**Hand-over note: bag palletizing, animal feed mill**

The mill stacks feed bags by hand on two shifts and can't keep its people. It wants a four-axis palletizing robot arm, complete with its stand and a gripper. Other mills ask for the same, so we plan 300 a year.

**The work**
- Bags of 25 kg, 500 × 350 × 120 mm, loosely filled, woven and dusty. They arrive in pairs, end to end, with their middles 550 mm apart.
- They lie on rollers of 50 mm diameter at 90 mm pitch, with a gap at the pair's middle.
- 900 bags an hour. Pallets stand a quarter turn to each side.
- Pallets are 150 mm high, stacked to 1.8 m above the floor. The middle of each pair lies 1.5 to 1.9 m from the turning axis.
- Bags stay level all the way.
- Rating: 120 kg at 2.4 m from the turning axis, on top of the gripper's own weight. They want to fit other tools later, so the tool face follows ISO 9409-1-125-6-M10.

**The place**
- The foot must fit a floor patch of 700 × 700 mm.
- A crane rail leaves 3.6 m of clear height.
- The slab allows 1,400 kg for the machine without bags.
- It must turn through at least 300° in all.
- Feed dust everywhere.
- 380 V three-phase with 7 kW to spare, and air at 6 bar. The control cabinet is a separate job and stands beside the machine.

**Our side**
We are a robot builder with our own machine shop. The machining centre travels 1.2 m, and nothing 0.7 m high goes under its spindle. What can't be laid within that travel fits only the gantry router, which can rough iron but not finish it.

---

## What pallet, roof and rating ask

The arm has a shoulder 170 mm ahead of the turning axis and 600 above the base. The lower arm is 1,130 between its axes and the forearm 1,025, and the tool axis lies 160 ahead of the wrist. With 155° between the arms, shoulder and wrist are 2,104 apart, so reach is 170 + 2,104 + 160 = 2,434 mm.

The opening fingers dip 470 below the flange. On the floor, 1.9 m out, the arm could open them only over layers up to 1.29 m high, so it needs a pedestal. On one 800 high it does so up to 2.09 m. On the first layer it covers 1.30 to 2.17 m. The highest point, the wrist's upper link eye, reaches 3.20 m.

The worst load is 120 kg plus the 60 kg gripper at full reach.

## The main choices

| Question | Chosen | Loses, and why |
|---|---|---|
| Keeping bags level | Two parallelograms: turret post, bowed link, bell crank; then bell crank, rod, wrist | Pitch motor at the wrist: must hold 180 × 9.81 × 0.16 = 283 N m, needs power and brake there, and a fault tips the bags |
| Driving the elbow | Reducer and motor in the elbow | Motor on the turret with a rod: takes 53 kg off the elbow, but at 155° between the arms a 285 crank needs 2,450 / (0.285 × sin 155°) = 20 kN in the rod |
| Holding bags | Fingers from below, press from above | Suction leaks on dusty woven cloth; side clamps at friction 0.3 need 245 / 0.6 = 410 N a side on a loose bag |
| Pedestal's top | 2 mm epoxy bed, cast against a master plate | Milling: too tall for the spindle |

## Four drives, need against rating

Each axis has a braked servo and a cycloidal reducer.

| Axis | Needed | Rated / peak | Motor × ratio × 0.87 |
|---|---|---|---|
| Turret | acceleration | 2,548 / 6,370 N m | 28 × 140 → 3,410 |
| Shoulder | 6,960 N m | 7,000 / 17,500 | 44 × 193 → 7,390 |
| Elbow | 2,450 N m at full reach, about 2,520 with the forearm level | 2,700 / 6,750 | 28 × 145 → 3,530 |
| Tool | acceleration | 240 / 600 | 4.9 × 59 → 250 |

Payload and gripper make 180 × 9.81 × 2.104 = 3,715 N m of the shoulder's load; the arm's weight is the rest. The reducer, not the motor, sets that limit.

The turret reducer's own bearings carry the whole arm. They see about 8,300 N m of tilt at rest and 10,900 in a full-speed swing, against 12,740 allowed.

Inertia at full reach is about 1,680 kg m², so peak torque gives 6,370 / 1,680 = 3.8 rad/s². A quarter turn at up to 128°/s then takes 1.3 s.

## A lower arm longer than the machining centre

The lower arm is 1,380 long over all. The router only roughs it, so it gets no large bored pilots. Both reducer faces are ground in one plane, and one jig guides the drills and reamers. A pressed 25 mm spigot centres each reducer. The elbow's hole goes right through and centres the bell crank's pin too. The forearm, and the rear link at 1,214 over all, come within the machining centre's travel only when they lie askew on the table.

## Pieces and processes

At 300 a year, patterns and cores pay for the hollow shapes. Castings get 1.5° of draft and, on most machined faces, 3 mm of stock.

| Pieces | Material | Process |
|---|---|---|
| Base, turret, both arms, links, bell crank, post, cable wing, wrist housing | Ductile iron | Sand cast, machined |
| Pedestal plates, walls, gussets | S235 | Laser cut, welded |
| Pivot pins, wrist shaft and sleeve, dog pins | 42CrMo4 | Turned; pivot journals ground |
| Stop dog; jaw shafts | 42CrMo4 | Milled; sawn from ground bar |
| Caps, retainers, spacers, spigots, flanges | C45 | Turned |
| Centre gear, pinion | 16MnCr5 | Hobbed, case-hardened |
| Cable tube; jaw levers | S235 | Turned; laser cut |
| Covers; cable brackets | DC01; S235 and DC01 | Laser cut; brackets bent once |
| Gripper plates, blocks, arms, bars | 6061-T6 | Laser cut, milled or sawn |
| Rails, cross beams | 6063-T6 | Sawn section |
| Fingers, press plates | Stainless 304 | Bent rod; bent sheet |

The six passive pivots each have two taper roller bearings, a lip seal (two at the wrist) and a screwed cap. Servos, reducers, bearings, seals, buffers, connectors, cylinders and valves are bought.

## Fingers between rollers

Each jaw has five 16 mm fingers at 90 pitch. With stations 550 apart they stand 5 off the middle of each 40 mm roller gap, which leaves 20 − 8 − 5 = 7 mm.

Half a bag and half the press's 483 N put 364 N on a jaw, at worst at the fingertips, 154 from its shaft. The cylinder has a stroke of 50 and acts on a lever of about 75, so it needs 364 × 154 / 75 = 747 N of its rated 990. A lever of 60 with a stroke of 40 would save 0.4 kg on the gripper, but it would need 930 N, too little in hand for a bag overhead. The lever's pin stands higher than the cylinder's trunnions, which have to stay below the rail, so the cylinder rises about 3° toward it. A pilot check valve keeps each jaw shut if air fails.

## Where each axis ends

Just past 180° either way, a lug on the turret presses a swinging dog against a buffered pin. The drive's peak gives 6,370 / 0.181 = 35 kN. Acting 36 mm up a 30 mm pin, that is 480 MPa. The pin is tempered, so a harder blow bends it. Polyurethane buffers and pads stop shoulder and elbow, and a horn on the bell crank limits the forearm's angle from level. The tool axis has no stop; only the controller keeps it within ±360°.

## Cables through the turning axis

Turret cables rise through a 60 mm bore in axis 1. A free length of 550 takes the twist: 180 / 0.55 = 327° a metre, where the cables bear 340. The air hose runs to a swivel instead. The arm's conduit lies outside and plugs in at the turret. The gripper's cable and hose lie in loose turns round the wrist. Each of these three sections is replaced by itself.

## Assembly and service

1. Weld the pedestal, press in its pins and cast the bed.
2. Join turret, axis 1 reducer and base, and set them on the pedestal.
3. Add the post, then the lower arm with its reducer, then motors 2 and 1.
4. Add forearm, elbow motor, bell crank, wrist and both links.
5. Fit the clamps, gripper and cables, and close the base.

Four eye bolts lift the arm without pedestal and gripper. The wrist's preload shim is changed from outside, under its cap.

## Check against the brief

| Target | Verdict |
|---|---|
| 120 kg at 2.4 m, besides gripper | Reach met: 2,434 mm. Load to be tested: the shoulder needs an estimated 6,960 of 7,000 N m, before a thicker lower arm adds its weight |
| 900 bags an hour | To be tested: 8 s a cycle, of which two swings take 2.6 s if the power is there |
| First layer, 1.5 to 1.9 m | Met: 1.30 to 2.17 m |
| Stack to 1.8 m | Met: 2.09 m at 1.9 m out |
| Bags level | Met by the parallelograms, whose opposite sides are equal: 285 and 1,130, then 340 and 1,025 |
| Bag pairs on rollers | To be tested: 7 mm beside each finger, but the conveyor's side frames aren't known, and the mill has to give their place |
| Tool face | Met: six M10 and a 10 mm dowel hole on 125, recess 80 |
| Foot 700 × 700 | Met: 580 × 580 |
| 3.6 m clear height | Met: 3.20 m |
| 1,400 kg | Met: arm 950 at most + pedestal 214 + gripper 60 = 1,224 kg |
| 300° of turn | Met: 360° |
| Dust | To be tested; pivots and reducers are sealed. Feed dust can explode: the mill has to name the zone, and all electrical parts must be approved for it. None is specified so yet |
| 7 kW, 380 V | Missed at peak: the motors' ratings add up to 17.3 kW, and the turret alone can take 6,370 × 2.23 = 14.2 kW. A power sum over the cycle must size an energy store in the cabinet, or slower swings, before the test |
| 6 bar air | To be tested: the worst case takes an estimated 747 of a jaw cylinder's 990 N. The press cylinders are rated at 6 bar; the valves' range is still to be checked |

Weak spots that stay open:
- The shoulder has under 1% in hand at full reach. In daily work the flange carries 110 kg, not 180. The elbow has 7%. Both rest on estimated weights, which must be summed again before release; a reducer that falls short must be larger.
- No stop takes a runaway: ½ × 1,680 × 2.23² = 4.2 kJ on axis 1. The controller must slow each axis near its ends to what the brake alone can stop. As the controller itself may be at fault, a separate safety-rated monitor in the cabinet, fed by the motors' safety-rated encoders, must watch speed and position, cut the torque and drop the brakes.
- A crash on the bell crank's horn dents its hub bearings and may bend link or post. As these keep the bags level, a strength sum has to show which must be thicker.
- Fatigue stress is estimated at 143 MPa at the turret cheek's root and 127 at the lower arm's head, against about 170. Both are still to be tested. Factors of 1.2 and 1.3 are too low where a crack drops the arm. The stress must be at most 170 / 1.5 = 113 MPa, so this need is missed. A stress calculation of both castings, with their ribs and recesses, has to show how much thicker the two places must be, and whether the lower arm's added weight fits into the shoulder's last 40 N m.
- The forearm's clamp pads are heavy spots on a 9 mm wall. They need chills, and the first casting should be cut open there.
- Gripper cable, its hose and the arm's conduit bend tightly and are wearing parts. Their life isn't known: a bending test has to set when they are renewed.
- The shut jaws leave 352 mm for a 350 bag, so a bulging bag is squeezed. We need the mill's widest filled bag; the jaws may have to stand further apart.

To the mill: the model that follows doesn't yet have the thicker turret cheek and lower arm's head. They hold up its release, and so does the cabinet's monitor until it is fitted, because each keeps the arm from striking someone.

design.py (build123d, millimetres) builds the pieces and their assembly, and ends with product, the parts list, where each made piece names the folder of its shop programs. Its other words: bodies: what moves as one, the first standing still; joins: how the copies of a body hold; joints: a tree, each at 0 in the pose drawn; stops: copies that meet at the end of a range; loops: pins that close a linkage; couples: gears, screws, belts and cables; followers: pushed along until they touch; order: each copy with the way it comes from, and how far; show: about six seconds of the product at work; stands: false if it is held, hung or bolted down; mounted: what a wall, door or bench holds; pushed: stays until it is moved on; yearly: how many are made in a year; spec: the ratings, loads, sizes and flows of such a product; drives: what moves each axis; tools: tool points with their payload; unit: two parts of one bought reducer or screw; harnesses: wires and cables with their ends, holds and runs, cut to length. Part 1 of 5:

FILE: design.py
"""Four-axis bag palletizer, 120 kg at 2.4 m, on its pedestal and with a double finger gripper.

Each axis has a braked servo and a cycloidal reducer; the elbow's sit in the forearm. Two parallelograms
(post, bowed link, bell crank; bell crank, rod, wrist) keep the tool flange level.
"""
import math
from contextlib import contextmanager
from dataclasses import dataclass, replace
from functools import cache

from build123d import *


# ---------------------------------------------------------------- skeleton
PEDESTAL_H = 800
SHOULDER = (-170, 600)  # from axis 1 and the base's underside
LOWER_L, FORE_L = 1130, 1025
FRONT_ARM, FRONT_ANGLE = 340, 125  # bell crank and wrist lug
REAR_ARM, REAR_ANGLE = 285, 30  # bell crank and turret post
TOOL_X, TOOL_FACE = -160, -146  # from the wrist pivot
TURN, LEAN, DROOP = -8, 8.5, 50.5
LEAN_RANGE, ELBOW_RANGE, DROOP_RANGE = (-40, 85), (25, 155), (-20, 95)  # lower arm from upright; between the arms; forearm below level
DRAFT, STOCK, LEAD_IN = 1.5, 3, 0.8
CENTRE = [(0, 0)]
PITCH = {3: 0.5, 4: 0.7, 5: 0.8, 6: 1, 8: 1.25, 10: 1.5, 12: 1.75, 16: 2}
CLEAR = {3: 3.4, 4: 4.5, 5: 5.5, 6: 6.6, 8: 9, 10: 11, 12: 13.5, 16: 17.5, 20: 22}
UP = (Align.CENTER, Align.CENTER, Align.MIN)


def polar(radius, angle, centre=(0, 0)):
    return centre[0] + radius * math.cos(math.radians(angle)), centre[1] + radius * math.sin(math.radians(angle))


def ring(circle, count, first=0, centre=(0, 0)):
    return [polar(circle / 2, first + 360 * k / count, centre) for k in range(count)]


def grid(us, vs):
    return [(u, v) for u in us for v in vs]


def both(size, middle=0):
    return middle - size, middle + size


def spot(axis, point, level, way=1):
    """A place whose z lies along an axis; the point gives the other two coordinates."""
    k = "XYZ".index(axis)
    return Plane((*point[:k], level, *point[k:]), (0, 1, 0) if k == 0 else (1, 0, 0), [way * (i == k) for i in range(3)]).location


# ---------------------------------------------------------------- sketches and features
def outline(*corners, blend=False):
    """A sketch face through corners (x, y) or (x, y, radius); for lofts the corners are blended, not arcs."""
    points, runs = [Vector(*c[:2]) for c in corners], []
    for k, (p, corner) in enumerate(zip(points, corners)):
        if len(corner) == 2 or not corner[2]:
            runs.append([p])
            continue
        a, b = (points[k - 1] - p).normalized(), (points[(k + 1) % len(points)] - p).normalized()
        half, r = math.acos(a.dot(b)) / 2, corner[2]
        runs.append([p + a * (r / math.tan(half)), p if blend else p + (a + b).normalized() * (r / math.sin(half) - r), p + b * (r / math.tan(half))])
    edges = []
    for run, after in zip(runs, runs[1:] + runs[:1]):
        edges += [(Edge.make_bezier if blend else Edge.make_three_point_arc)(*run)] if len(run) == 3 else []
        edges += [Edge.make_line(run[-1], after[0])] if (run[-1] - after[0]).length > 1e-6 else []
    face = Face(Wire(edges))
    return face if face.normal_at().Z > 0 else outline(*corners[::-1], blend=blend)


def oblong(x0, y0, x1, y1, radius=0):
    return outline((x0, y0, radius), (x1, y0, radius), (x1, y1, radius), (x0, y1, radius))


def pear(a, ra, b, rb):
    """Two circles and their tangents."""
    along = math.degrees(math.atan2(b[1] - a[1], b[0] - a[0]))
    side = math.degrees(math.acos((ra - rb) / math.dist(a, b)))
    big, small = [polar(ra, along + t, a) for t in (side, 180, -side)], [polar(rb, along + t, b) for t in (-side, 0, side)]
    return Face(Wire([Edge.make_three_point_arc(*big), Edge.make_line(big[2], small[0]), Edge.make_three_point_arc(*small), Edge.make_line(small[2], big[0])]))


def prism(sketch, z0, z1, plane=Plane.XY, mode=Mode.ADD):
    extrude(plane.offset(z0) * sketch, z1 - z0, dir=plane.z_dir, mode=mode)


def turned(profile, at=Location(), mode=Mode.ADD):
    """Revolves corners (radius, z[, fillet]) about the z of a place."""
    revolve(at * (Plane.XZ * outline(*profile)), Axis.Z.located(at), mode=mode)


def drafted(sketch, parting, *ends, edge=4, plane=Plane.XY, mode=Mode.ADD):
    """Extrudes with draft from the parting to each end, and rounds the edges there."""
    for end in ends:
        solid = Solid.extrude_taper(sketch, (0, 0, abs(end - parting)), DRAFT)
        solid = solid.fillet(edge, solid.faces().sort_by(Axis.Z)[-1].edges()) if edge else solid
        add(plane.offset(parting) * (solid if end > parting else solid.mirror(Plane.XY)), mode=mode)


def taper(length):
    return abs(length) * math.tan(math.radians(DRAFT))


def boss(point, d, low, parting, high, edge=4, plane=Plane.XY, mode=Mode.ADD):
    """A round cast boss, widest at the parting."""
    rim = [(d / 2 - taper(z - parting), z, edge * (z != parting)) for z in sorted({low, parting, high})]
    turned([(0, low), *rim, (0, high)], plane.location * Pos(*point) * Rot(Z=17), mode)


def tube(bore, outside, z0, z1, edge=0):
    """The profile of a ring, with chamfers outside."""
    rim = [(outside / 2 - edge, z0), (outside / 2, z0 + edge), (outside / 2, z1 - edge), (outside / 2 - edge, z1)] if edge else [(outside / 2, z0), (outside / 2, z1)]
    return [(bore / 2, z0), *rim, (bore / 2, z1)]


def lofted(rows, section, count=26):
    """A smooth solid along x. The rows are eased to even steps; section(*sizes) gives each one's sketch in y and z."""
    steps = [math.hypot(b[0] - a[0], max(abs(v - u) for u, v in zip(a[1:], b[1:]))) for a, b in zip(rows, rows[1:])]
    rates = [[(v - u) / h for u, v in zip(a, b)] for a, b, h in zip(rows, rows[1:], steps)]
    slopes = [rates[0], *([2 * p * q / (p + q) if p * q > 0 else 0 for p, q in zip(a, b)] for a, b in zip(rates, rates[1:])), rates[-1]]
    wires = []
    for i in range(count):
        s, k = i * sum(steps) / (count - 1), 0
        while k < len(steps) - 1 and s > steps[k]:
            s, k = s - steps[k], k + 1
        t, h = s / steps[k], steps[k]
        x, *sizes = [(1 + 2 * t) * (1 - t) ** 2 * a + t * (1 - t) ** 2 * h * p + t * t * (3 - 2 * t) * b + t * t * (t - 1) * h * q for a, b, p, q in zip(rows[k], rows[k + 1], slopes[k], slopes[k + 1])]
        wires.append(Plane.YZ.offset(x) * section(*sizes).outer_wire())
    return Solid.make_loft(wires)


@dataclass
class Cut:
    """A machined feature at each of some points, along an axis from the level where the tool enters to that where it ends."""
    name: str
    axis: str
    points: list
    size: object
    start: float
    end: float

    @property
    def way(self):
        return 1 if self.start > self.end else -1

    @property
    def depth(self):
        return abs(self.start - self.end)

    def places(self, above=0):
        return [spot(self.axis, p, self.start + self.way * above, self.way) for p in self.points]

    def solid(self):
        return Solid.revolve(Plane.XZ * outline((0, 0), *self.profile()), 360, Axis.Z)


@dataclass
class Flat(Cut):
    """A milled face of size (length, width); a walled one is a pocket, with round corners."""
    walled: bool = False
    angle: float = 0
    corner = 11

    def solid(self):
        u, v = self.size
        return Solid.extrude(Rot(Z=self.angle) * oblong(-u / 2, -v / 2, u / 2, v / 2, self.corner * self.walled), (0, 0, -self.depth))


@dataclass
class Notch(Flat):
    """A slot as wide as its cutter."""

    def solid(self):
        u, v = self.size
        return Solid.extrude(oblong(-u / 2, -v / 2, u / 2, v / 2, v / 2), (0, 0, -self.depth))


@dataclass
class Bay(Flat):
    """A pocket that the large face mill enters by its open end, which lies toward +y; the size is its width and how far that end is from the point."""
    corner = 40

    def solid(self):
        u, v = self.size
        return Solid.extrude(Rot(Z=self.angle) * oblong(-u / 2, -u / 2, u / 2, v, self.corner), (0, 0, -self.depth))


@dataclass
class Seat(Cut):
    """A round pocket. One that fits has a lead-in; cored is the hole that is there before."""
    fit: bool = False
    cored: float = 0

    def profile(self):
        r = self.size / 2
        return [*([(r + LEAD_IN, 0), (r, -LEAD_IN)] if self.fit else [(r, 0)]), (r, -self.depth), (0, -self.depth)]


@dataclass
class Drilled(Cut):
    """A through hole, or a blind one that ends in the drill's point."""
    blind: bool = False
    reamed: bool = False
    sunk: float = 0

    def profile(self):
        r = self.size / 2
        return [*([(self.sunk / 2, 0), (r, r - self.sunk / 2)] if self.sunk else [(r, 0)]), (r, -self.depth), (0, -self.depth - 0.6 * r * self.blind)]


@dataclass
class Tapped(Cut):
    """A thread at its major diameter; a blind one is drilled three pitches deeper. In a jig it may be turned about z."""
    blind: bool = True
    turn: float = 0

    def places(self, above=0):
        return [Rot(Z=self.turn) * place for place in super().places(above)]

    def profile(self):
        r, core, floor = self.size / 2, (self.size - PITCH[self.size]) / 2, self.depth + 3 * PITCH[self.size]
        return [(r, 0), (r, -self.depth), *([(core, -self.depth), (core, -floor), (0, -floor - 0.6 * core)] if self.blind else [(0, -self.depth)])]


def machine(*cuts):
    add([place * tool for cut in cuts for tool in [cut.solid()] for place in cut.places()], mode=Mode.SUBTRACT, clean=False)


# ---------------------------------------------------------------- sizes that pieces share
@dataclass(frozen=True)
class Motor:
    flange: float
    corners: float
    flange_t: float
    body: float
    body_corners: float
    length: float
    encoder: float
    encoder_l: float
    spigot: float
    circle: float
    screw: int
    shaft: float
    shaft_l: float
    key: float


@dataclass(frozen=True)
class Reducer:
    flange: float
    flange_t: float
    circle: float
    screws: int
    screw: int
    pilot: float
    back: float
    carrier: float
    output: float
    out_circle: float
    out_screws: int
    out_screw: int
    tail: float = 5  # of the carrier, behind the case


@dataclass(frozen=True)
class Pivot:
    """Two taper roller bearings back to back over a shoulder, with a seal and a cap."""
    bore: float
    outside: float
    width: float
    cup: float
    shank: float
    seal: float
    eye_l: float
    cap: float
    circle: float
    retainer: float


@dataclass(frozen=True)
class Pin:
    """A locating pin to DIN 6321."""
    head: float
    head_l: float
    shank: float
    shank_l: float


MAIN_MOTOR = Motor(180, 228, 16, 150, 172, 190, 110, 42, 114.3, 200, 12, 35, 58, 10)  # 180 frame: four M12 on 200, spigot 114.3
SHOULDER_MOTOR = replace(MAIN_MOTOR, body=170, body_corners=180, length=256)
WRIST_MOTOR = Motor(100, 130, 10, 92, 102, 125, 70, 32, 95, 115, 6, 24, 40, 8)  # 100 frame
SWING_RV = Reducer(390, 25, 362, 12, 12, 330, 8, 276, 80, 190, 12, 16)
SHOULDER_RV = Reducer(370, 24, 345, 16, 12, 316, 48, 270, 37, 220, 24, 12, tail=50)
ELBOW_RV = Reducer(280, 18, 258, 24, 10, 234, 50, 196, 35, 150, 12, 12, tail=11)
WRIST_RV = Reducer(133, 42, 120, 12, 6, 104, 5, 92, 62, 62, 8, 8)
LINK = Pivot(30, 55, 17, 13, 40, 7, 56, 78, 68, 42)  # bearings 32006
HUB = Pivot(40, 68, 19, 14.5, 50, 8, 62, 96, 84, 49)  # bearings 32008
BASE_PIN, TOOL_PIN, CARRIER_PIN = Pin(16, 22, 12, 12), Pin(10, 10, 6, 9), Pin(6, 7, 4, 6)
SLIP = 0.04  # comes off a spigot or shank
TIGHT = 0.03  # the seat of a pressed bearing cup is bored so much under size: P7
UNDER = 0.03  # the hole for a pressed m6 dowel is reamed so much under size
CORD, CORD_SEAT, CORD_ROOM = 2, 1.5, 2.7  # the motors' O-rings are squeezed by a quarter
KEY_UP = 3  # a key stands so far out of its shaft
EYE_D, LUG_T, LUG_GAP, CAP_T, RETAINER_T, SHOULDER_T = 84, 42, 3, 6, 7.5, 6

# Levels across the arm, from the plane through axis 1 toward the side that carries the links
MOTOR_FACE, ARM_FACE, LINK_MID = -66, 62, 103
SPIGOT_D, SPIGOT_IN, SPIGOT_OUT = 25, 20, 6  # a pressed spigot centres each of the lower arm's two carriers by its bore
LUG_FAR, LUG_NEAR = both(LINK.eye_l / 2 + LUG_GAP, LINK_MID)
REAR_PIN, FRONT_PIN = polar(REAR_ARM, REAR_ANGLE), polar(FRONT_ARM, FRONT_ANGLE)
BUFFER_D, BUFFER_H, BUFFER_GIVE = 40, 20, 5  # a shoulder buffer gives so much, and then iron meets iron, just before the arm would reach the rear link
ZERO_GAUGE = 8  # at its zero, axis 1 takes a flat key of this size in two notches, and axes 2 and 3 a pin in two reamed holes
VENT_D, PLUG_D, PLUG_H = 56, 60, 7  # core prints on the far side, bored for plugs
CLAMP_HOLES, CLAMP_FOOT, CLAMP_AXIS, CLAMP_L = 29, 6, 24, 30


def fixings(axis, points, start, end):
    return Drilled("fixing holes", axis, points, CLEAR[6], start, end)  # they hold a casting on the mill's table


def motor_seat(axis, point, face, way):
    """A main motor's pilot, with a step for its O-ring; way points into the casting."""
    return [Seat("O-ring", axis, [point], MAIN_MOTOR.spigot + 2 * CORD_ROOM, face, face + way * CORD_SEAT),
            Seat("motor pilot", axis, [point], MAIN_MOTOR.spigot, face + way * CORD_SEAT, face + way * 5)]


def clamp_holes(point, across):
    return ring(2 * CLAMP_HOLES, 2, across, point)


def lug_cuts(points, inner, way):
    """A lug for a link pin: the cuts from the pin's head, and that from the link's side."""
    outer = inner + way * LUG_T
    return [Seat("lug face", "Z", points, EYE_D + 6, outer + way * (STOCK + 1), outer),
            Seat("pin bore", "Z", points, LINK.shank, outer, inner - way, fit=True),
            Tapped("pin screws", "Z", [q for p in points for q in ring(LINK.circle, 4, 45, p)], 5, outer, outer - way * 13),
            Seat("lug inner face", "Z", points, EYE_D + 6, inner - way * (STOCK + 1), inner)]


def eye_cuts(pivot, point, face, way, eye_d, capped):
    """One side of a bearing eye."""
    seat = face - way * (pivot.eye_l - SHOULDER_T) / 2
    return [Seat("eye face", "Z", [point], eye_d + 6, face + way * (STOCK + 1), face),
            Seat("bearing seat", "Z", [point], pivot.outside - TIGHT, face, seat, fit=True),
            *[Tapped("cap screws", "Z", ring(pivot.circle, 4, 45, point), 5, face, face - way * 13)] * capped]


# ---------------------------------------------------------------- pedestal
PLATE, PLATE_T, COLUMN, WALL_T = 580, 20, 280, 12
# The welded pedestal is taller than the mill, so its top isn't faced: the base's seat is a bed of epoxy, cast on it against a ground master plate
BED_T = 2
TOP_T = PLATE_T + BED_T
COLUMN_H = PEDESTAL_H - PLATE_T - TOP_T
WALL_W = COLUMN - 2 * WALL_T - WALL_T * math.sqrt(2)  # the walls stand between the gussets
GUSSET_IN, GUSSET_WAIST, GUSSET_OUT, GUSSET_SLOPE = 168, 282, 342, 250
GUSSET_HOLE, GUSSET_HOLES = 62, grid([260], [88, COLUMN_H - 88])
ANCHOR_HOLES = grid(both(255), both(175)) + grid(both(175), both(255))
BASE_BOLTS = grid(both(210), both(135)) + grid(both(135), both(210))
BASE_DOWELS = ring(360, 2, 90)  # a round pin places the base, and a diamond pin only turns it
TOP_DOWELS = Drilled("dowels", "Z", BASE_DOWELS, BASE_PIN.shank - UNDER, PLATE_T, 0, reamed=True)


def pedestal_plate(holes):
    with BuildPart() as plate:
        with BuildSketch():
            RectangleRounded(PLATE, PLATE, 5)
            Circle(10, mode=Mode.SUBTRACT)  # vents the column
            with Locations(*holes):
                Circle(CLEAR[20] / 2, mode=Mode.SUBTRACT)
        extrude(amount=PLATE_T)
    return plate.part


def make_foot_plate():
    return pedestal_plate(ANCHOR_HOLES)


def make_top_plate():
    with BuildPart() as top:
        add(pedestal_plate(BASE_BOLTS))
        machine(TOP_DOWELS, TOP_EARTH)
    return top.part


def make_column_wall():
    with BuildPart() as wall:
        Box(WALL_W, COLUMN_H, WALL_T, align=(Align.CENTER, Align.MIN, Align.MIN))
    return wall.part


def make_gusset():
    with BuildPart() as gusset:
        with BuildSketch():
            add(outline((GUSSET_IN, 0), (GUSSET_OUT, 0), (GUSSET_WAIST, GUSSET_SLOPE, 200), (GUSSET_WAIST, COLUMN_H - GUSSET_SLOPE, 200), (GUSSET_OUT, COLUMN_H), (GUSSET_IN, COLUMN_H)))
            with Locations(*GUSSET_HOLES):
                Circle(GUSSET_HOLE / 2, mode=Mode.SUBTRACT)
        extrude(amount=WALL_T)
    return gusset.part


# ---------------------------------------------------------------- base
BASE_HALF, BASE_T, BASE_TOP, BASE_ROOF, BASE_PARTING = 240, 38, 215, 157, 12
BOX_X, BOX_HALF, BOX_TOP = 320, 112, 172  # connector box, at the rear
SIDE_Y, SIDE_HALF, SIDE_TOP = 255, 95, 155  # battery box
PANEL_Z, BATTERY_Z = 98, 92
SWING_SEAT = 210  # axis 1 carrier on the base
TUBE_D, TUBE_BORE, TUBE_TOP = 70, 60, 374
# Two degrees past 180 the turret's lug presses the dog's flank flat on a buffer, whose pin stands right behind the blow; the dog's screw only guides.
# The drive's peak gives 35 kN there, 480 MPa in the pin. It is tempered, not hard, so a crash bends it and doesn't snap it; dog, buffers and pins are then renewed.
# No stop of this size takes a runaway at full speed and reach: toward each end of each range, the controller holds the speed to what the brake alone can stop.
DOG_PIVOT, DOG_PAD, DOG_L, DOG_W, DOG_T, DOG_SWING, DOG_STRIKE = (288, 0), 196, 98, 32, 50, 35, 55
DOG_PIN, DOG_BUFFER, DOG_BORE, DOG_HUB, DOG_LET_IN = 30, 50, 20, 28, 12
DOG_PINS = [polar((DOG_W + DOG_BUFFER) / 2, 180 + s * (DOG_SWING + 90), polar(DOG_STRIKE, 180 + s * DOG_SWING, DOG_PIVOT)) for s in (-1, 1)]
DOG_PIN_PROFILE = tube(0, DOG_PIN + UNDER, 0, 2 * DOG_T, 2)
SOLE_D, BASE_FOOT = 416, outline((112, 165, 8), (165, 112, 8), (BASE_HALF, 112, 8), (BASE_HALF, BASE_HALF, 45), (112, BASE_HALF, 8))
# The base has an earth screw of its own inside the connector box, and another outside for the strap to the pedestal
BASE_EARTH, STRAP_EARTH = Tapped("earth screw", "X", [(0, 143)], 6, 302, 288), Tapped("earth strap", "Z", [(300, 85)], 6, DOG_PAD, DOG_PAD - 14)
TOP_EARTH = Tapped("earth strap", "Z", [(270, 240)], 6, PLATE_T, 0, blind=False)
BASE_HOLES = Drilled("pedestal bolts", "Z", BASE_BOLTS, CLEAR[20], BASE_T - 2, -STOCK)
# The arm is lifted without gripper and pedestal, folded right back, on a spreader: any two eyes bear 1,000 kg at 45 degrees
EYE_BOLTS = Tapped("eye bolts", "Z", grid(both(195), both(195)), 16, BASE_T - 2, -STOCK, blind=False)
# Old grease leaves axis 1 through the carrier, a sump inside its O-ring and a cross hole between two bolts
CARRIER_TURN, SUMP_D, SUMP_RING, DRAIN_R, DRAIN_Z = 15, 136, 150, 62, 190
DRAIN_PORT = Tapped("axis 1 drain", "X", [(0, DRAIN_Z)], 10, -162, -148)
DRAIN_WAY = Drilled("drain way", "X", DRAIN_PORT.points, 8, DRAIN_PORT.end, -DRAIN_R, blind=True)
SWING_BOLTS = Drilled("carrier bolts", "Z", ring(SWING_RV.out_circle, SWING_RV.out_screws, CARRIER_TURN), CLEAR[16], BASE_ROOF + 2, BASE_TOP + STOCK)
PANEL_SCREWS = Tapped("connector plate", "X", grid(both(97), both(50, PANEL_Z)), 6, BOX_X, BOX_X - 16)
COVER_SCREWS = Tapped("battery cover", "Y", grid(both(80), both(38, BATTERY_Z)), 6, SIDE_Y, SIDE_Y - 16)
BASE_CUTS = [
    Seat("sole", "Z", CENTRE, 420, -STOCK - 1, 0, cored=244), Flat("feet", "Z", grid(both(175), both(175)), (140, 140), -STOCK - 1, 0),
    Seat("bolt seat", "Z", CENTRE, SWING_RV.out_circle + 30, BASE_ROOF - 1, BASE_ROOF + 2), SWING_BOLTS,
    Seat("tube lead-in", "Z", CENTRE, TUBE_D + 1, BASE_ROOF + 2, BASE_ROOF + 4, fit=True, cored=60),
    Seat("top face", "Z", CENTRE, 330, BASE_TOP + STOCK + 1.5, BASE_TOP),
    Seat("carrier pilot", "Z", CENTRE, SWING_RV.carrier, BASE_TOP, SWING_SEAT, fit=True),
    Seat("spot faces", "Z", BASE_BOLTS + EYE_BOLTS.points, 40, BASE_T + 1, BASE_T - 2), BASE_HOLES, EYE_BOLTS,
    Seat("pedestal dowels", "Z", BASE_DOWELS, BASE_PIN.head + SLIP, 0, BASE_PIN.head_l + 1, fit=True), STRAP_EARTH,
    Seat("O-ring", "Z", CENTRE, SUMP_RING + 2 * CORD + 0.4, SWING_SEAT, SWING_SEAT - CORD_SEAT), Seat("sump", "Z", CENTRE, SUMP_D, SWING_SEAT - CORD_SEAT, SWING_SEAT - 4),
    Seat("tube bore", "Z", CENTRE, TUBE_D, SWING_SEAT - 4, BASE_ROOF - 1, fit=True),
    Drilled("drain", "Z", [(-DRAIN_R, 0)], 8, SWING_SEAT - 4, DRAIN_Z - 5, blind=True),
    Notch("zero notch", "Z", [(-160, 0)], (24, ZERO_GAUGE), BASE_TOP, BASE_TOP - 8),
    Flat("dog pad", "Z", [(269, 0)], (90, 200), DOG_PAD + STOCK + 1, DOG_PAD),
    Seat("dog screw", "Z", [DOG_PIVOT], DOG_BORE, DOG_PAD, DOG_PAD - DOG_LET_IN, fit=True),
    Tapped("dog pivot", "Z", [DOG_PIVOT], 16, DOG_PAD - DOG_LET_IN, DOG_PAD - DOG_LET_IN - 26),
    Seat("dog pins", "Z", DOG_PINS, DOG_PIN - UNDER, DOG_PAD, DOG_PAD - DOG_T, fit=True)]
BASE_FIXINGS = fixings("Z", [(-225, -60), (-225, 60), (-60, -225), (60, -225)], BASE_T, BASE_PARTING)


@cache
def base_skin():
    with BuildPart() as base:
        turned([(0, 20), (209, 20), (208, 62, 20), (162, 165, 4), (160, BASE_TOP + STOCK), (0, BASE_TOP + STOCK)])
        for box, top in ((oblong(60, -BOX_HALF, BOX_X + 8, BOX_HALF, 10), BOX_TOP), (oblong(-SIDE_HALF, 60, SIDE_HALF, SIDE_Y + 7, 10), SIDE_TOP)):
            drafted(box, BASE_PARTING, top)
            fillet([edge for edge in base.edges(Select.NEW) if edge.center().Z > 25], 5)
        drafted(oblong(-BASE_HALF, -BASE_HALF, BASE_HALF, BASE_HALF, 45), BASE_PARTING, BASE_T)
        for angle in range(0, 360, 90):
            drafted(Rot(Z=angle) * BASE_FOOT, BASE_PARTING, -STOCK, edge=0)
        boss((0, 0), SOLE_D, -STOCK, BASE_PARTING, BASE_PARTING + 1, 0)  # a closed sole keeps dust and fingers out
        turned([(200, BASE_T - 2), (220, BASE_T - 2), (220, BASE_T), (208.6, BASE_T, 8), (208.3, BASE_T + 10), (200, BASE_T + 10)])
        drafted(oblong(226, -96, 312, 96, 12), BOX_TOP - 5, DOG_PAD + STOCK, edge=0)
        prism(oblong(-300, -300, BOX_X, SIDE_Y), -10, 300, mode=Mode.INTERSECT)  # the core forms both boxes' faces
    return base.part


@cache
def base_room():
    with BuildPart() as room:
        turned([(0, -40), (129, -40), (131, BASE_PARTING), (131, 28), (152, 28, 10), (151, 62, 20), (119, 132, 20), (119, BASE_ROOF, 6), (0, BASE_ROOF)])
        for half, top, back in ((84, 154, BASE_EARTH.start), (76, 132, 215), (60, 132, 60)):
            prism(oblong(-half, 40, half, top, 12), back, BOX_X + 20, Plane.YZ)
        prism(oblong(-66, 52, 66, 132, 12), -SIDE_Y - 20, 50 - SIDE_Y, Plane.XZ)
        prism(oblong(0, 58, 64, 126, 12), -SIDE_Y, -60, Plane.XZ)
    return room.part


def make_base():
    with BuildPart() as base:
        add(base_skin())
        add(base_room(), mode=Mode.SUBTRACT)
        machine(*BASE_CUTS, BASE_FIXINGS, PANEL_SCREWS, COVER_SCREWS, BASE_EARTH, DRAIN_PORT, DRAIN_WAY)
    return base.part


def make_base_bed():
    with BuildPart() as bed:
        with BuildSketch():
            Circle(SOLE_D / 2)
            with PolarLocations(0, 4):
                add(BASE_FOOT)
            Circle(130, mode=Mode.SUBTRACT)
            with Locations(*BASE_BOLTS, *BASE_DOWELS):
                Circle(CLEAR[20] / 2, mode=Mode.SUBTRACT)
        extrude(amount=BED_T)
    return bed.part


# ---------------------------------------------------------------- turret, post and wing
SKIRT_Z, CASE_SEAT, FLOOR_Z, MOTOR_Z, POST_Z, WING_Z = 262, 290, 360, 372, 562, 352
MODULE, PINION_TEETH, GEAR_TEETH, GEAR_Z, GEAR_W, MOTOR_ANGLE, MOTOR_TURN = 2.5, 24, 96, 314, 25, 54, 28
MOTOR_AT = polar(MODULE * (PINION_TEETH + GEAR_TEETH) / 2, MOTOR_ANGLE)
SLEEVE_BEARING_Z, TUBE_SEAL_Z = 343, 355
CHEEK_D, CHEEK_FAR, CHEEK_BOSS, CHEEK_MOTOR = 375, -42, 308, 105
CHEEK_RIBS, RIB_T, RIB_FAR = both(33, SHOULDER[0]), 38, -100  # between the case's screws; they brace the cheek against the swing of axis 1
SHOULDER_SEAT = ARM_FACE - SHOULDER_RV.output
CASE_BACK = SHOULDER_RV.back + 2 - SHOULDER_SEAT
POST_X, POST_MID = SHOULDER[0] + REAR_PIN[0] + 10, 46  # the post's foot stands a little behind its pin
POST_DOWELS = grid(both(58, POST_X), [POST_MID])
POST_BOLTS = grid([x for x, _ in POST_DOWELS], both(15, POST_MID))
WING_IN, WING_OUT, WING_BOLTS = 218, 240, grid((-10, 40, 90), [192])
BUFFER_AT, BUFFER_Z, LAND_SIDE = (-340, -121), 490, 96
LAND_Z = BUFFER_Z + BUFFER_H - BUFFER_GIVE
REAR_BUFFER_AT, REAR_BUFFER_Z, REAR_PAD_SIDE = (31, -112), POST_Z + BUFFER_GIVE - BUFFER_H, 138  # sunk beside the post
STOP_IN, STOP_KNEE, STOP_OUT, STOP_Z = 198, 226, 242, 218  # the lug that meets the dog
ZERO_R, ZERO_ANGLE = 198, -36  # axis 2, from the lower arm's middle line
SHOULDER_ZERO = polar(ZERO_R, 90 + ZERO_ANGLE, SHOULDER)
CASE_SCREWS = Tapped("axis 1 case", "Z", ring(SWING_RV.circle, SWING_RV.screws, MOTOR_ANGLE + 15), 12, CASE_SEAT, CASE_SEAT + 23)
SWING_MOTOR_SCREWS = Tapped("axis 1 motor", "Z", ring(MAIN_MOTOR.circle, 4, MOTOR_TURN + 45, MOTOR_AT), 12, MOTOR_Z, MOTOR_Z - 18)
CHEEK_BOLTS = Drilled("axis 2 case", "Y", ring(SHOULDER_RV.circle, SHOULDER_RV.screws, 0, SHOULDER), CLEAR[12], 35, -SHOULDER_SEAT)
SHOULDER_MOTOR_SCREWS = Tapped("axis 2 motor", "Y", ring(MAIN_MOTOR.circle, 4, 45, SHOULDER), 12, CHEEK_MOTOR, CHEEK_MOTOR - 18)
SHOULDER_PLUGS = Tapped("axis 2 grease ports", "Y", ring(204, 2, 90, SHOULDER), 10, CHEEK_MOTOR, CHEEK_MOTOR - 32, blind=False)
SWING_PLUG = Tapped("axis 1 grease ports", "Z", [(-24, -114), (70, -96)], 10, FLOOR_Z - 5, 335, blind=False)
WING_SCREWS = Tapped("wing", "Z", [(x, -w) for x, w in WING_BOLTS], 10, WING_Z, WING_Z - 17.5)
MAST_HOLES, BRIDGE_CLAMP, BRIDGE_SIDE, PAD_SIDE = grid([150], (486, 544)), (160, 470), 58, 78
BRIDGE_SCREWS = Tapped("clamp", "Y", clamp_holes(BRIDGE_CLAMP, 90), 6, -BRIDGE_SIDE, 16 - BRIDGE_SIDE)
BUFFER_HOLES = [Tapped("buffer", "Z", [point], 8, z, z - 22) for point, z in ((BUFFER_AT, BUFFER_Z), (REAR_BUFFER_AT, REAR_BUFFER_Z))]
TURRET_CUTS = [
    Flat("front land", "Z", [(BUFFER_AT[0] - 6, 14 - LAND_SIDE)], (58, 52), LAND_Z + 5, LAND_Z, walled=True),
    Seat("buffer seat", "Z", [BUFFER_AT], BUFFER_D + 6, BUFFER_Z + 5, BUFFER_Z), *BUFFER_HOLES,
    Flat("rear land", "Z", [(39, -90)], (62, 120), POST_Z + 8, POST_Z, walled=True),
    Flat("rear buffer seat", "Z", [(REAR_BUFFER_AT[0], REAR_BUFFER_AT[1] - 6)], (BUFFER_D + 32, BUFFER_D + 20), POST_Z, REAR_BUFFER_Z, walled=True),
    Notch("zero notch", "Z", [(-(STOP_IN + STOP_OUT) / 2, 0)], (STOP_OUT - STOP_IN + 12, ZERO_GAUGE), STOP_Z - 1, STOP_Z + 5),
    Drilled("zero pin", "Y", [SHOULDER_ZERO], ZERO_GAUGE, 1 - SHOULDER_SEAT, 0, reamed=True),
    Drilled("post dowels", "Z", [(x, -w) for x, w in POST_DOWELS], 8 - UNDER, POST_Z, POST_Z - 14, blind=True, reamed=True),
    Tapped("cable mast", "Y", MAST_HOLES, 6, 0, -16),
    Seat("flange recess", "Z", CENTRE, SWING_RV.flange + 4, SKIRT_Z - 4, CASE_SEAT, cored=240),
    Seat("case pilot", "Z", CENTRE, SWING_RV.pilot + 0.14, CASE_SEAT, CASE_SEAT + 9, fit=True, cored=240),
    Seat("carrier room", "Z", CENTRE, SWING_RV.carrier + 4, CASE_SEAT + 9, CASE_SEAT + 15, cored=240),
    Seat("gear room", "Z", CENTRE, 254, CASE_SEAT + 15, SLEEVE_BEARING_Z - 1),
    Seat("sleeve bearing", "Z", CENTRE, 100, SLEEVE_BEARING_Z - 1, SLEEVE_BEARING_Z + 10.5, fit=True),  # H7: the outer ring floats, with 0.5 over it
    Seat("tube seal", "Z", CENTRE, 90, SLEEVE_BEARING_Z + 10.5, TUBE_SEAL_Z + 10, fit=True),
    Seat("tube way", "Z", CENTRE, TUBE_D + 3, TUBE_SEAL_Z + 10, MOTOR_Z + 11), CASE_SCREWS,
    Bay("motor face", "Z", [MOTOR_AT], (MAIN_MOTOR.flange + 10, 220), MOTOR_Z + 11, MOTOR_Z, angle=MOTOR_TURN - 90),
    *motor_seat("Z", MOTOR_AT, MOTOR_Z, -1), SWING_MOTOR_SCREWS,
    Seat("pinion room", "Z", [MOTOR_AT], 76, MOTOR_Z - 5, GEAR_Z - RETAINER_T - 3),  # no sand skin is left beside the pinion or under its retainer
    Flat("post pad", "Z", [(POST_X + 8.5, -PAD_SIDE / 2)], (154, 104), POST_Z + 14, POST_Z, walled=True),
    Tapped("post", "Z", [(x, -w) for x, w in POST_BOLTS], 10, POST_Z, POST_Z - 24),
    Flat("wing pad", "Z", [(35, -201)], (290, 54), FLOOR_Z, WING_Z, walled=True),
    Seat("port face", "Z", SWING_PLUG.points, 20, FLOOR_Z, SWING_PLUG.start),
    Seat("cheek face", "Y", [SHOULDER], CHEEK_D + 2, -59, -SHOULDER_SEAT, cored=248),
    Seat("case pilot", "Y", [SHOULDER], SHOULDER_RV.pilot, -SHOULDER_SEAT, 14 - SHOULDER_SEAT, fit=True, cored=248),
    Seat("reducer room", "Y", [SHOULDER], SHOULDER_RV.pilot - 4, 14 - SHOULDER_SEAT, CASE_BACK, cored=248),
    Seat("spur gear room", "Y", [SHOULDER], SHOULDER_RV.carrier + 6, CASE_BACK, CHEEK_MOTOR - 35, cored=240),
    Seat("its floor", "Y", [SHOULDER], SHOULDER_RV.carrier + 5, CHEEK_MOTOR - 35, CHEEK_MOTOR - 30),
    Seat("motor face", "Y", [SHOULDER], CHEEK_BOSS + 2, CHEEK_MOTOR + STOCK + 1, CHEEK_MOTOR), *motor_seat("Y", SHOULDER, CHEEK_MOTOR, -1),
    Seat("shaft way", "Y", [SHOULDER], 70, CHEEK_MOTOR - 5, CHEEK_MOTOR - 32),
    Seat("bolt heads", "Y", CHEEK_BOLTS.points, 20, 1 - CHEEK_FAR, CHEEK_BOLTS.start), CHEEK_BOLTS, SHOULDER_MOTOR_SCREWS, SHOULDER_PLUGS]
TURRET_BRIDGE = outline((-110, 500), (-20, 512, 40), (128, 512, 30), (128, 340), (196, 340), (192, 500, 60), (166, POST_Z + 6, 8), (-110, POST_Z + 6))


@cache
def turret_skin():
    side = Plane.XZ
    with BuildPart() as turret:
        # floor
        prism(outline((-252, 0), (-246, -142, 15), (-70, -216, 60), (140, -216, 40), (204, -80, 60), (208, 0), (190, 90, 60), (60, 228, 60), (-120, 200, 60), (-246, 60, 30)), 300, 380)
        with BuildPart(mode=Mode.INTERSECT):
            drafted(oblong(-300, 322, 300, FLOOR_Z), 0, -230, 230, edge=0, plane=side)
        # skirt and waist
        turned([(0, SKIRT_Z - 3), (206, SKIRT_Z - 3), (206, 292, 6), (195, 304, 12), (195, 335), (0, 335)])
        prism(outline((-230, SKIRT_Z + 3), (0, SKIRT_Z - 3), (230, SKIRT_Z + 3), (230, 240), (-230, 240)), -230, 230, Plane.YZ, Mode.SUBTRACT)
        # pad of the axis 1 motor
        drafted(oblong(-52, 323, 200, MOTOR_Z + 9, 16), 0, 50, -250, plane=side)
        drafted(oblong(-126, 323, 0, MOTOR_Z + 9, 16), 0, -244, plane=side)
        drafted(oblong(MOTOR_AT[0] - 56, 280, MOTOR_AT[0] + 56, 350, 20), 0, -186, plane=side)  # round the pinion
        drafted(oblong(-32, 319, 112, 345, 10), 0, 208, plane=side)  # pad under the wing's threads
        # cheek, its foot and the motor's boss
        boss(SHOULDER, CHEEK_D, CHEEK_FAR, 0, SHOULDER_SEAT + STOCK, 2, side)
        boss(SHOULDER, CHEEK_BOSS, -CHEEK_MOTOR - STOCK, 0, 0, 3, side)
        drafted(oblong(-110, 340, -62, 422, 8), 0, -146, plane=side)  # buttresses
        drafted(oblong(-196, 330, -100, 410, 8), 0, -104, plane=side)
        for x in CHEEK_RIBS:
            drafted(oblong(x - RIB_T / 2, 332, x + RIB_T / 2, 470, 8), 0, RIB_FAR, plane=side)
        drafted(outline((-244, 340, 8), (-62, 340, 8), (-62, 560, 8), (-306, 560, 8), (-300, 505, 30), (-256, 440, 60)), 0, -34, 42, plane=side)
        drafted(oblong(-180, 370, -90, 404, 14), 43, 14, plane=side, mode=Mode.SUBTRACT)
        # bridge to the rear leg, with the post's pad
        drafted(TURRET_BRIDGE, 0, BRIDGE_SIDE, edge=0, plane=side)
        drafted(oblong(POST_X - 69, 520, POST_X + 72, POST_Z + 5, 8), 0, PAD_SIDE, plane=side)
        # ear for the zero pin, and the pad of the rear buffer
        drafted(pear(polar(CHEEK_D / 2 - 16, 90 + ZERO_ANGLE, SHOULDER), 26, SHOULDER_ZERO, 14), 0, SHOULDER_SEAT - 1, edge=2, plane=side)
        drafted(outline((2, 513, 5), (58, 513, 5), (58, POST_Z + 7, 5), (18, POST_Z + 7, 5)), 0, REAR_PAD_SIDE, edge=3, plane=side)
        # lug of the front buffer, with the land beside it
        drafted(outline((-246, 345, 8), (-186, 345, 8), (-232, 414, 60), (-286, 444, 60), (-328, BUFFER_Z + 4, 5), (-362, BUFFER_Z + 4, 8), (-362, 440, 12), (-284, 382, 40)), 36, 144, plane=side)
        drafted(oblong(-361, 466, -335, LAND_Z + 4, 5), 36, LAND_SIDE, edge=2, plane=side)
        # ribs under the floor's nose, and the lug that meets the stop dog
        for w in (30, 72, 114):
            drafted(outline((-244, 330), (-216, 280), (-120, 280), (-120, 330)), w, w + 16, edge=0, plane=side)
        drafted(oblong(-222, SKIRT_Z + 2, -120, 288, 8), 0, 132, -30, plane=side)
        drafted(oblong(-STOP_OUT, STOP_Z, -STOP_IN, 284, 4), 0, *both(DOG_W / 2), edge=2, plane=side)
        for way in (-1, 1):  # flats that lie on the swung dog
            knee = (-STOP_KNEE, way * DOG_W / 2)
            prism(outline(polar(-2, 180 + way * DOG_SWING, knee), polar(24, 180 + way * DOG_SWING, knee), (-STOP_OUT - 4, way * 20)), STOP_Z - 1, 286, mode=Mode.SUBTRACT)
    return turret.part


@cache
def turret_rooms():
    with BuildPart() as rooms:
        turned([(0, 215), (150, 215), (150, CASE_SEAT + 4, 5), (123, CASE_SEAT + 4), (121, SLEEVE_BEARING_Z - 5, 8), (0, SLEEVE_BEARING_Z - 5)])
        turned([(0, 307), (34, 307, 4), (34, 400), (0, 400)], Pos(*MOTOR_AT))
        boss(SHOULDER, 264, 34 - CHEEK_MOTOR, 0, 90, 8, Plane.XZ)
    return rooms.part


def make_turret():
    with BuildPart() as turret:
        add(turret_skin())
        add(turret_rooms(), mode=Mode.SUBTRACT)
        machine(*TURRET_CUTS, WING_SCREWS, SWING_PLUG, BRIDGE_SCREWS)
    return turret.part


POST_PIN, POST_FOOT = polar(REAR_ARM, REAR_ANGLE, SHOULDER), 20
POST_HOLES = Drilled("foot bolts", "Y", POST_BOLTS, CLEAR[10], POST_Z, POST_Z + POST_FOOT + STOCK)
POST_CUTS = [Flat("sole", "Y", [(POST_X, POST_MID)], (146, 70), POST_Z - STOCK - 1, POST_Z), POST_HOLES, *lug_cuts([POST_PIN], LUG_FAR, -1),
             Flat("bolt seats", "Z", grid(both(62, POST_X), [POST_Z + POST_FOOT + 12]), (48, 24), POST_MID + 28, POST_MID - 28, walled=True),
             Drilled("dowels", "Y", POST_DOWELS, 8.02, POST_Z, POST_Z + POST_FOOT + STOCK, reamed=True)]


@cache
def post_skin():
    with BuildPart() as post:
        drafted(oblong(POST_X - 68, POST_Z - STOCK, POST_X + 68, POST_Z + POST_FOOT + STOCK, 5), POST_MID, *both(27, POST_MID), edge=3)
        drafted(outline((POST_X - 38, POST_Z + 4, 7), (POST_X + 38, POST_Z + 4, 7), (POST_PIN[0] + 28, POST_PIN[1], 7), (POST_PIN[0] - 28, POST_PIN[1], 7)), POST_MID, 28, 68, edge=5)
        fillet(post.edges(Select.NEW), 4)
        drafted(pear((POST_X, POST_Z + 52), 20, (POST_X, POST_PIN[1] - 62), 13), 69, 58, mode=Mode.SUBTRACT)
        boss(POST_PIN, EYE_D, LUG_FAR - LUG_T - STOCK, POST_MID, LUG_FAR + STOCK)
    return post.part


def make_rear_post():
    with BuildPart() as post:
        add(post_skin())
        machine(*POST_CUTS)
    return post.part


WING_WAY, WING_BORE, WING_WAIST = (62, 412), 44, WING_IN + 10
BASE_SOCKET, WING_SOCKET = 93, 73  # lengths of heavy-duty housings: size 16B in the base and 10B on the wing, all upright


def socket_holes(length, centre=(0, 0)):
    return grid(both(16, centre[0]), both(length / 2 + 5, centre[1]))


WING_SOCKET_SCREWS = Tapped("socket", "Z", socket_holes(WING_SOCKET, WING_WAY), 4, WING_OUT, WING_OUT - 10)
WING_EARTH = Tapped("earth screw", "Z", [(60, 478)], 6, WING_IN, WING_IN + 12)
WING_HOLES = Drilled("foot bolts", "Y", WING_BOLTS, CLEAR[10], WING_Z, WING_Z + POST_FOOT + STOCK)
WING_CUTS = [Flat("sole", "Y", [(30, 210)], (240, 80), WING_Z - STOCK - 1, WING_Z), WING_HOLES,
             Flat("bolt seats", "Z", [(40, WING_Z + POST_FOOT + 12)], (170, 24), 174, WING_IN - 6, walled=True),
             Flat("socket way", "Z", [WING_WAY], (36, 58), WING_OUT + STOCK + 1, WING_WAIST - 1, walled=True),
             Seat("grommet", "Z", [WING_WAY], WING_BORE, WING_IN - 1, WING_WAIST), WING_SOCKET_SCREWS, WING_EARTH]
WING_FIXINGS = fixings("Z", [(76, 514), (98, 514), (-30, 415), (132, 410)], WING_OUT, WING_IN)


@cache
def wing_skin():
    with BuildPart() as wing:
        drafted(outline((-84, WING_Z - STOCK, 7), (122, WING_Z - STOCK, 20), (152, 392, 30), (156, 420, 30), (194, 468, 25), (150, 530, 40), (140, 564, 14), (30, 564, 110), (-56, 440, 200)), WING_IN, WING_OUT, edge=5)
        drafted(oblong(-28, WING_Z - STOCK, 108, WING_Z + POST_FOOT + STOCK, 5), WING_IN, 178, edge=3)
    return wing.part


def make_cable_wing():
    with BuildPart() as wing:
        add(wing_skin())
        machine(*WING_CUTS, WING_FIXINGS)
    return wing.part


# ---------------------------------------------------------------- lower arm: x from the shoulder to the elbow, y to its front
ELBOW, LOWER_PARTING, LOWER_BACK, HEAD_FACE, HEAD_FLOOR, LOWER_PAD = (LOWER_L, 0), 76, 65, 112, 100, 192
# along, rear, front, near side, chamfer
LOWER_ROWS = [(-88, 20, 20, 130, 10), (-76, 48, 48, 135, 15), (-48, 74, 76, 145, 19), (0, 86, 96, 161, 20), (60, 84, 104, 177, 22), (140, 77, 105, 188, 23),
              (260, 70, 98, 188, 24), (450, 70, 91, 188, 24), (880, 70, 88, 188, 24), (1020, 72, 90, 166, 20)]
# along, rear, front, near side, chamfer, floor: walls of about 14, thicker where the foot is tapped and the link's eye is let in
LOWER_ROOM = [(-50, 36, 36, 128, 8, 102), (0, 60, 70, 139, 10, 102), (90, 54, 79, 156, 12, 102), (230, 28, 78, 167, 13, 86), (320, 28, 77, 171, 13, 82), (450, 53, 75, 173, 14, 79),
              (880, 54, 72, 172, 14, 79), (965, 16, 72, 160, 12, 79)]
LOWER_WINDOWS = [((0, 4), 84), ((560, 6), 56)]
FOOT_CAP_D, FOOT_CAP_Z = 88, 137
FRONT_WINDOW = (20, 128)
LOWER_VENT = (850, 6)
LOWER_PLUG = Seat("core plug", "Z", [LOWER_VENT], PLUG_D, LOWER_BACK - 2, LOWER_BACK + PLUG_H, cored=50)
TOOTH_TOP = 134  # a tooth on the arm's rear meets the rear buffer at the end of the range
# A wedge on the arm's far side meets a pad on the forearm two degrees past each end of the elbow's range
WEDGE_IN, WEDGE_OUT, WEDGE_Z, WEDGE_ANGLE, STOP_FACE, ELBOW_ZERO = 158, 238, 46, ELBOW_RANGE[0] - 2, 51, 178
LOWER_CLAMPS = [(225, -12), (860, -4)]
ELBOW_BOLTS = Drilled("elbow carrier", "Z", ring(ELBOW_RV.out_circle, ELBOW_RV.out_screws, 0, ELBOW), CLEAR[12], HEAD_FLOOR, ARM_FACE - STOCK)
HUB_PIN_SCREWS = Tapped("hub pin", "Z", ring(90, 6, 0, ELBOW), 8, HEAD_FLOOR, HEAD_FLOOR - 19)

# The arm is too long for the machining centre, so it has no large pilots: both carriers' faces are ground in one plane, and their spigots' holes are reamed in one jig.
# The elbow's hole goes right through and centres the hub pin too
LOWER_FACES = [Seat("carrier face", "Z", [point], r.carrier + 12, ARM_FACE - STOCK - 1, ARM_FACE) for point, r in (((0, 0), SHOULDER_RV), (ELBOW, ELBOW_RV))]
LOWER_CUTS = [
    Seat("room for the link's eye", "Z", [polar(REAR_ARM, REAR_ANGLE - 49)], EYE_D + 10, ARM_FACE, 142), LOWER_PLUG,  # with the arm on its rear stop
    Seat("bolt recess", "Z", [ELBOW], 192, HEAD_FACE + 1, HEAD_FLOOR),
    Seat("foot cap", "Z", [LOWER_WINDOWS[0][0]], FOOT_CAP_D, 176, FOOT_CAP_Z, cored=78),
    Flat("clamp pads", "Z", LOWER_CLAMPS, (50, 84), LOWER_PAD + STOCK + 1, LOWER_PAD, walled=True)]
LOWER_HOLES = [
    Drilled("shoulder spigot", "Z", CENTRE, SPIGOT_D, ARM_FACE, ARM_FACE + SPIGOT_IN + 2, blind=True, reamed=True), Drilled("elbow spigot", "Z", [ELBOW], SPIGOT_D, ARM_FACE, HEAD_FLOOR, reamed=True),
    Tapped("shoulder carrier", "Z", ring(SHOULDER_RV.out_circle, SHOULDER_RV.out_screws), 12, ARM_FACE, ARM_FACE + 26), ELBOW_BOLTS, HUB_PIN_SCREWS,
    Tapped("clamps", "Z", [q for p in LOWER_CLAMPS for q in clamp_holes(p, 90)], 6, LOWER_PAD, LOWER_PAD - 13),
    Tapped("spare clamp", "Z", grid([400], both(20, 10)), 6, 188, 180),
    Drilled("axis 2 zero pin", "Z", [polar(ZERO_R, ZERO_ANGLE)], ZERO_GAUGE, LOWER_PARTING, LOWER_PARTING + 20, blind=True, reamed=True),
    Drilled("axis 3 zero pin", "Z", [(LOWER_L - ELBOW_ZERO, 0)], ZERO_GAUGE, WEDGE_Z, WEDGE_Z + 16, blind=True, reamed=True),
    Drilled("drain", "X", [(0, 110)], 8, -88, -46)]
LOWER_FIXINGS = [fixings("Z", [(95, -115), (122, -150)], TOOTH_TOP, LOWER_PARTING), fixings("Z", [(1012, -60), (1016, 70), *ring(30, 2, 90, LOWER_WINDOWS[1][0])], HEAD_FACE, LOWER_BACK - 1)]


def beam_section(rear, front, near, bevel):
    lean = taper(near - LOWER_PARTING) * 1.5
    return outline((8 - rear, LOWER_BACK), (front - 8, LOWER_BACK), (front, LOWER_PARTING), (front - lean, near - bevel, 8), (front - lean - bevel, near, 8),
                   (lean + bevel - rear, near, 8), (lean - rear, near - bevel, 8), (-rear, LOWER_PARTING), blend=True)


def beam_room_section(rear, front, near, bevel, floor):
    return outline((-rear, floor, 8), (front, floor, 8), (front, near, 2 * bevel), (-rear, near, 2 * bevel), blend=True)


@cache
def lower_arm_skin():
    with BuildPart() as arm:
        add(lofted(LOWER_ROWS, beam_section, 40))
        # draft on the toe, and the scoop in which the bell crank swings
        prism(outline((-100, 60), (-87.5, 60), (-84, 150), (-100, 150)), -60, 60, Plane.XZ, Mode.SUBTRACT)
        drafted(outline((1004, 130), (990, 0, 120), (890, -110), (1100, -110), (1100, 130)), 200, HEAD_FACE - 1, edge=12, mode=Mode.SUBTRACT)
        drafted(pear((0, 0), 134, (215, 12), 62), LOWER_PARTING, LOWER_BACK - 1, 102, edge=6)
        drafted(pear(ELBOW, 116, (880, 6), 62), LOWER_PARTING, LOWER_BACK - 1, HEAD_FACE, edge=6)
        boss((0, 0), 254, ARM_FACE - STOCK, 70, 70, 0)
        boss(ELBOW, 204, ARM_FACE - STOCK, 70, 70, 0)
        for x, y in LOWER_CLAMPS:
            drafted(oblong(x - 20, y - 39, x + 20, y + 39, 10), 172, LOWER_PAD + STOCK, edge=0)
        # the tooth of the rear stop, and the wedge of the elbow's stops
        face, tip = REAR_BUFFER_Z + BUFFER_H - SHOULDER[1], REAR_BUFFER_AT[0] + BUFFER_D / 2 - 3 - SHOULDER[0]
        drafted(Rot(Z=-90 - LEAN_RANGE[0]) * outline((50, face, 8), (tip, face, 8), (tip, 40, 60), (172, 108, 8)), LOWER_PARTING, TOOTH_TOP)
        flank = [(LOWER_L - s, s * math.tan(math.radians(WEDGE_ANGLE)) - STOP_FACE / math.cos(math.radians(WEDGE_ANGLE)), 3) for s in (WEDGE_IN, WEDGE_OUT)]
        drafted(outline(*flank, *[(x, -y, r) for x, y, r in flank[::-1]]), LOWER_BACK, WEDGE_Z, edge=1)
        # sunk panel above the foot
        add(Pos(120, 0, 194) * Rot(Y=175) * Solid.extrude_taper(outline((50, -42, 10), (50, 58, 10), (-72, 12, 10)), (0, 0, 12), 20), mode=Mode.SUBTRACT)
    return arm.part


@cache
def lower_arm_prints():
    with BuildPart() as prints:
        for point, d in LOWER_WINDOWS:
            boss(point, d, 112, 112, 225, 0)
        boss(LOWER_VENT, VENT_D, 25, 110, 110, 0)
    return prints.part


@cache
def lower_arm_room():
    with BuildPart() as room:
        add(lofted(LOWER_ROOM, beam_room_section))
        boss(LOWER_WINDOWS[0][0], FOOT_CAP_D + 14, FOOT_CAP_Z - 5, 170, 170, 0, mode=Mode.SUBTRACT)
        add(lower_arm_prints())
        turned(tube(0, 46, 58, 130), spot("Y", FRONT_WINDOW, 0))
    return room.part


def make_lower_arm():
    with BuildPart() as arm:
        add(lower_arm_skin())
        add(lower_arm_room(), mode=Mode.SUBTRACT)
        machine(*LOWER_FACES, *LOWER_CUTS, *LOWER_HOLES, *LOWER_FIXINGS)
    return arm.part


# ---------------------------------------------------------------- forearm: x from the elbow to the wrist, y to its underside
WRIST, FORE_NEAR, FORE_FACE, FORE_WALL, BARREL_D, NOSE_D = (FORE_L, 0), 41, 45, 9, 296, 104
# along, back, underside, far side
FORE_ROWS = [(10, 144, 142, 58), (100, 138, 112, 57), (200, 129, 74, 56), (300, 122, 50, 54), (400, 113, 37, 52), (500, 103, 32, 50), (700, 80, 33, 47), (900, 57, 42, 43), (FORE_L - 5, 47, 47, 41)]
FORE_WINDOW, FORE_VENTS = (272, -36), [((430, -38), -51), ((700, -24), -47)]
FORE_PLUGS = [Seat("core plug", "Z", [point], PLUG_D, z - 2, z + PLUG_H, cored=50) for point, z in FORE_VENTS]
FORE_DRAIN = Drilled("drain", "Y", [(950, 0)], 8, 46, 28)
# Two pads meet the lower arm's wedge. Two more meet a horn on the bell crank, one degree past each end of the forearm's range from level:
# before the rod can reach the lower arm's head, or the gripper the forearm. The drive's peak puts 29 MPa on a pad; its screws' heads lie 14 deep
STOP_PAD_L, STOP_PAD_T, STOP_PAD_R, STOP_PAD_Z, STOP_TOP, HORN_ANGLES = 80, 20, 193, 52, 61, (114, 127)
STOP_PAD_HOLES, STOP_SEAT = grid(both(24), [0]), STOP_FACE - STOP_PAD_T
UP_STOP, DOWN_STOP = HORN_ANGLES[1] - 180 - (DROOP_RANGE[0] - 1), HORN_ANGLES[0] - (DROOP_RANGE[1] + 1)
# turn about the elbow, middle, seat, and the way that it faces
STOP_PADS = [(0, STOP_PAD_R, STOP_SEAT, 1), (0, -STOP_PAD_R, STOP_SEAT, 1), (UP_STOP, STOP_PAD_R, STOP_PAD_T, -1), (DOWN_STOP, -STOP_PAD_R, STOP_PAD_T, -1)]
STOP_PAD_SCREWS = [Tapped("stop pad", "Y", [(x + u, STOP_PAD_Z) for u, _ in STOP_PAD_HOLES], 4, y, y - 10 * facing, turn=turn) for turn, x, y, facing in STOP_PADS]
FORE_CLAMPS = [((212, -98), 0), ((560, -32), 90), ((770, -18), 90)]
ELBOW_SEAT = ARM_FACE - ELBOW_RV.output
ELBOW_CASE_SCREWS = Tapped("elbow case", "Z", ring(ELBOW_RV.circle, ELBOW_RV.screws), 10, ELBOW_SEAT, ELBOW_SEAT - 25)
ELBOW_MOTOR_SCREWS = Tapped("elbow motor", "Z", ring(MAIN_MOTOR.circle, 4, 45), 12, MOTOR_FACE, MOTOR_FACE + 18)
ELBOW_PLUGS = Tapped("grease ports", "Z", ring(198, 2, 90), 10, MOTOR_FACE, -30, blind=False)
FORE_CUTS = [
    Seat("barrel face", "Z", CENTRE, BARREL_D + 2, 63, FORE_FACE, cored=200),
    Seat("flange recess", "Z", CENTRE, ELBOW_RV.flange + 2, FORE_FACE, ELBOW_SEAT, cored=200),
    Seat("case pilot", "Z", CENTRE, ELBOW_RV.pilot, ELBOW_SEAT, ELBOW_SEAT - 14, fit=True, cored=200),
    Seat("reducer room", "Z", CENTRE, ELBOW_RV.pilot - 4, ELBOW_SEAT - 14, ELBOW_SEAT - ELBOW_RV.back - ELBOW_RV.tail - 2), ELBOW_CASE_SCREWS,
    *eye_cuts(HUB, WRIST, FORE_FACE, 1, NOSE_D, False), Seat("shoulder bore", "Z", [WRIST], HUB.outside - 7, 17, -18),
    *eye_cuts(HUB, WRIST, -FORE_FACE, -1, NOSE_D, False),
    Seat("motor face", "Z", CENTRE, BARREL_D + 2, MOTOR_FACE - STOCK - 1, MOTOR_FACE),
    *motor_seat("Z", (0, 0), MOTOR_FACE, 1),
    Seat("shaft way", "Z", CENTRE, 70, MOTOR_FACE + 5, -30), ELBOW_MOTOR_SCREWS, ELBOW_PLUGS,
    *[Flat("stop pad seat", "Z", [polar(y + 12 * facing, turn + 90, polar(x, turn))], (STOP_PAD_L + 26, 24), STOP_TOP + 1, FORE_NEAR + 1, walled=True, angle=turn) for turn, x, y, facing in STOP_PADS],
    Drilled("zero pin", "Z", [(0, ELBOW_ZERO)], ZERO_GAUGE, FORE_NEAR, 0, reamed=True), *FORE_PLUGS,
    Flat("clamp pads", "Z", [p for p, _ in FORE_CLAMPS], (84, 84), MOTOR_FACE - STOCK - 1, MOTOR_FACE),
    Tapped("clamps", "Z", [q for p, across in FORE_CLAMPS for q in clamp_holes(p, across)], 6, MOTOR_FACE, MOTOR_FACE + 13)]
FORE_FIXINGS = [fixings("Z", [(276, 30), (900, -10)], FORE_NEAR, 20), fixings("Z", [(276, 30), (900, -10), *ring(50, 2, 0, FORE_WINDOW)], -57, -20)]


def fore_section(back, under, far, wall=0):
    back, under, far, near, lean, r = back - wall, under - wall, far - wall, FORE_NEAR - wall, 2, 12 - wall / 2
    return outline((lean - back, -far, r), (under - lean, -far, r), (under, 0), (under - lean, near, r), (lean - back, near, r), (-back, 0), blend=True)


def window(point, length, width, radius):
    return Pos(*point) * oblong(-length / 2, -width / 2, length / 2, width / 2, radius)


@cache
def forearm_skin():
    with BuildPart() as arm:
        add(lofted(FORE_ROWS, fore_section))
        boss((0, 0), BARREL_D, MOTOR_FACE - STOCK, 0, FORE_FACE + STOCK, 6)
        fillet(arm.edges(Select.NEW), 3)
        boss(WRIST, NOSE_D, -FORE_FACE - STOCK, 0, FORE_FACE + STOCK)
        drafted(window(FORE_WINDOW, 108, 66, 10), 35, FORE_NEAR + 4, edge=2)
        # lugs of the four stop pads, and the ear for the zero pin
        flank, back, tip = STOP_SEAT + STOCK, STOP_PAD_T - STOCK - 1, STOP_PAD_R + STOP_PAD_L / 2 + 5
        drafted(outline((150, -34, 7), (204, -34, 7), (208, 2, 7), (tip, 6, 7), (tip, flank, 7), (150, flank, 7)), 35, STOP_TOP, edge=3)
        drafted(oblong(164, -20, 190, 14, 5), STOP_TOP + 1, 44, edge=3, mode=Mode.SUBTRACT)
        drafted(Rot(Z=UP_STOP) * oblong(150, back, tip, back + 30, 7), 35, STOP_TOP, edge=3)
        drafted(outline((-130, flank + 1, 7), (-tip, flank + 1, 7), *[(*polar(back, DOWN_STOP + 90, polar(-r, DOWN_STOP)), 7) for r in (tip, 130)]), 0, STOP_TOP, edge=3)
        drafted(pear((0, BARREL_D / 2 - 10), 24, (0, ELBOW_ZERO), 14), 0, FORE_NEAR, edge=3)
        for point, across in FORE_CLAMPS:
            drafted(Pos(*point) * Rot(Z=across) * oblong(-39, -18, 39, 18, 10), -38, MOTOR_FACE - STOCK, edge=0)
    return arm.part


@cache
def forearm_prints():
    with BuildPart() as prints:
        drafted(window(FORE_WINDOW, 82, 42, 9), 0, 80, edge=0)
        for point, _ in FORE_VENTS:
            boss(point, VENT_D, -90, 0, 0, 0)
    return prints.part


@cache
def forearm_bore_cores():
    with BuildPart() as cores:
        boss((0, 0), 224, -32, 0, 85, 8)
        boss(WRIST, 52, -80, 0, 80, 0)
    return cores.part
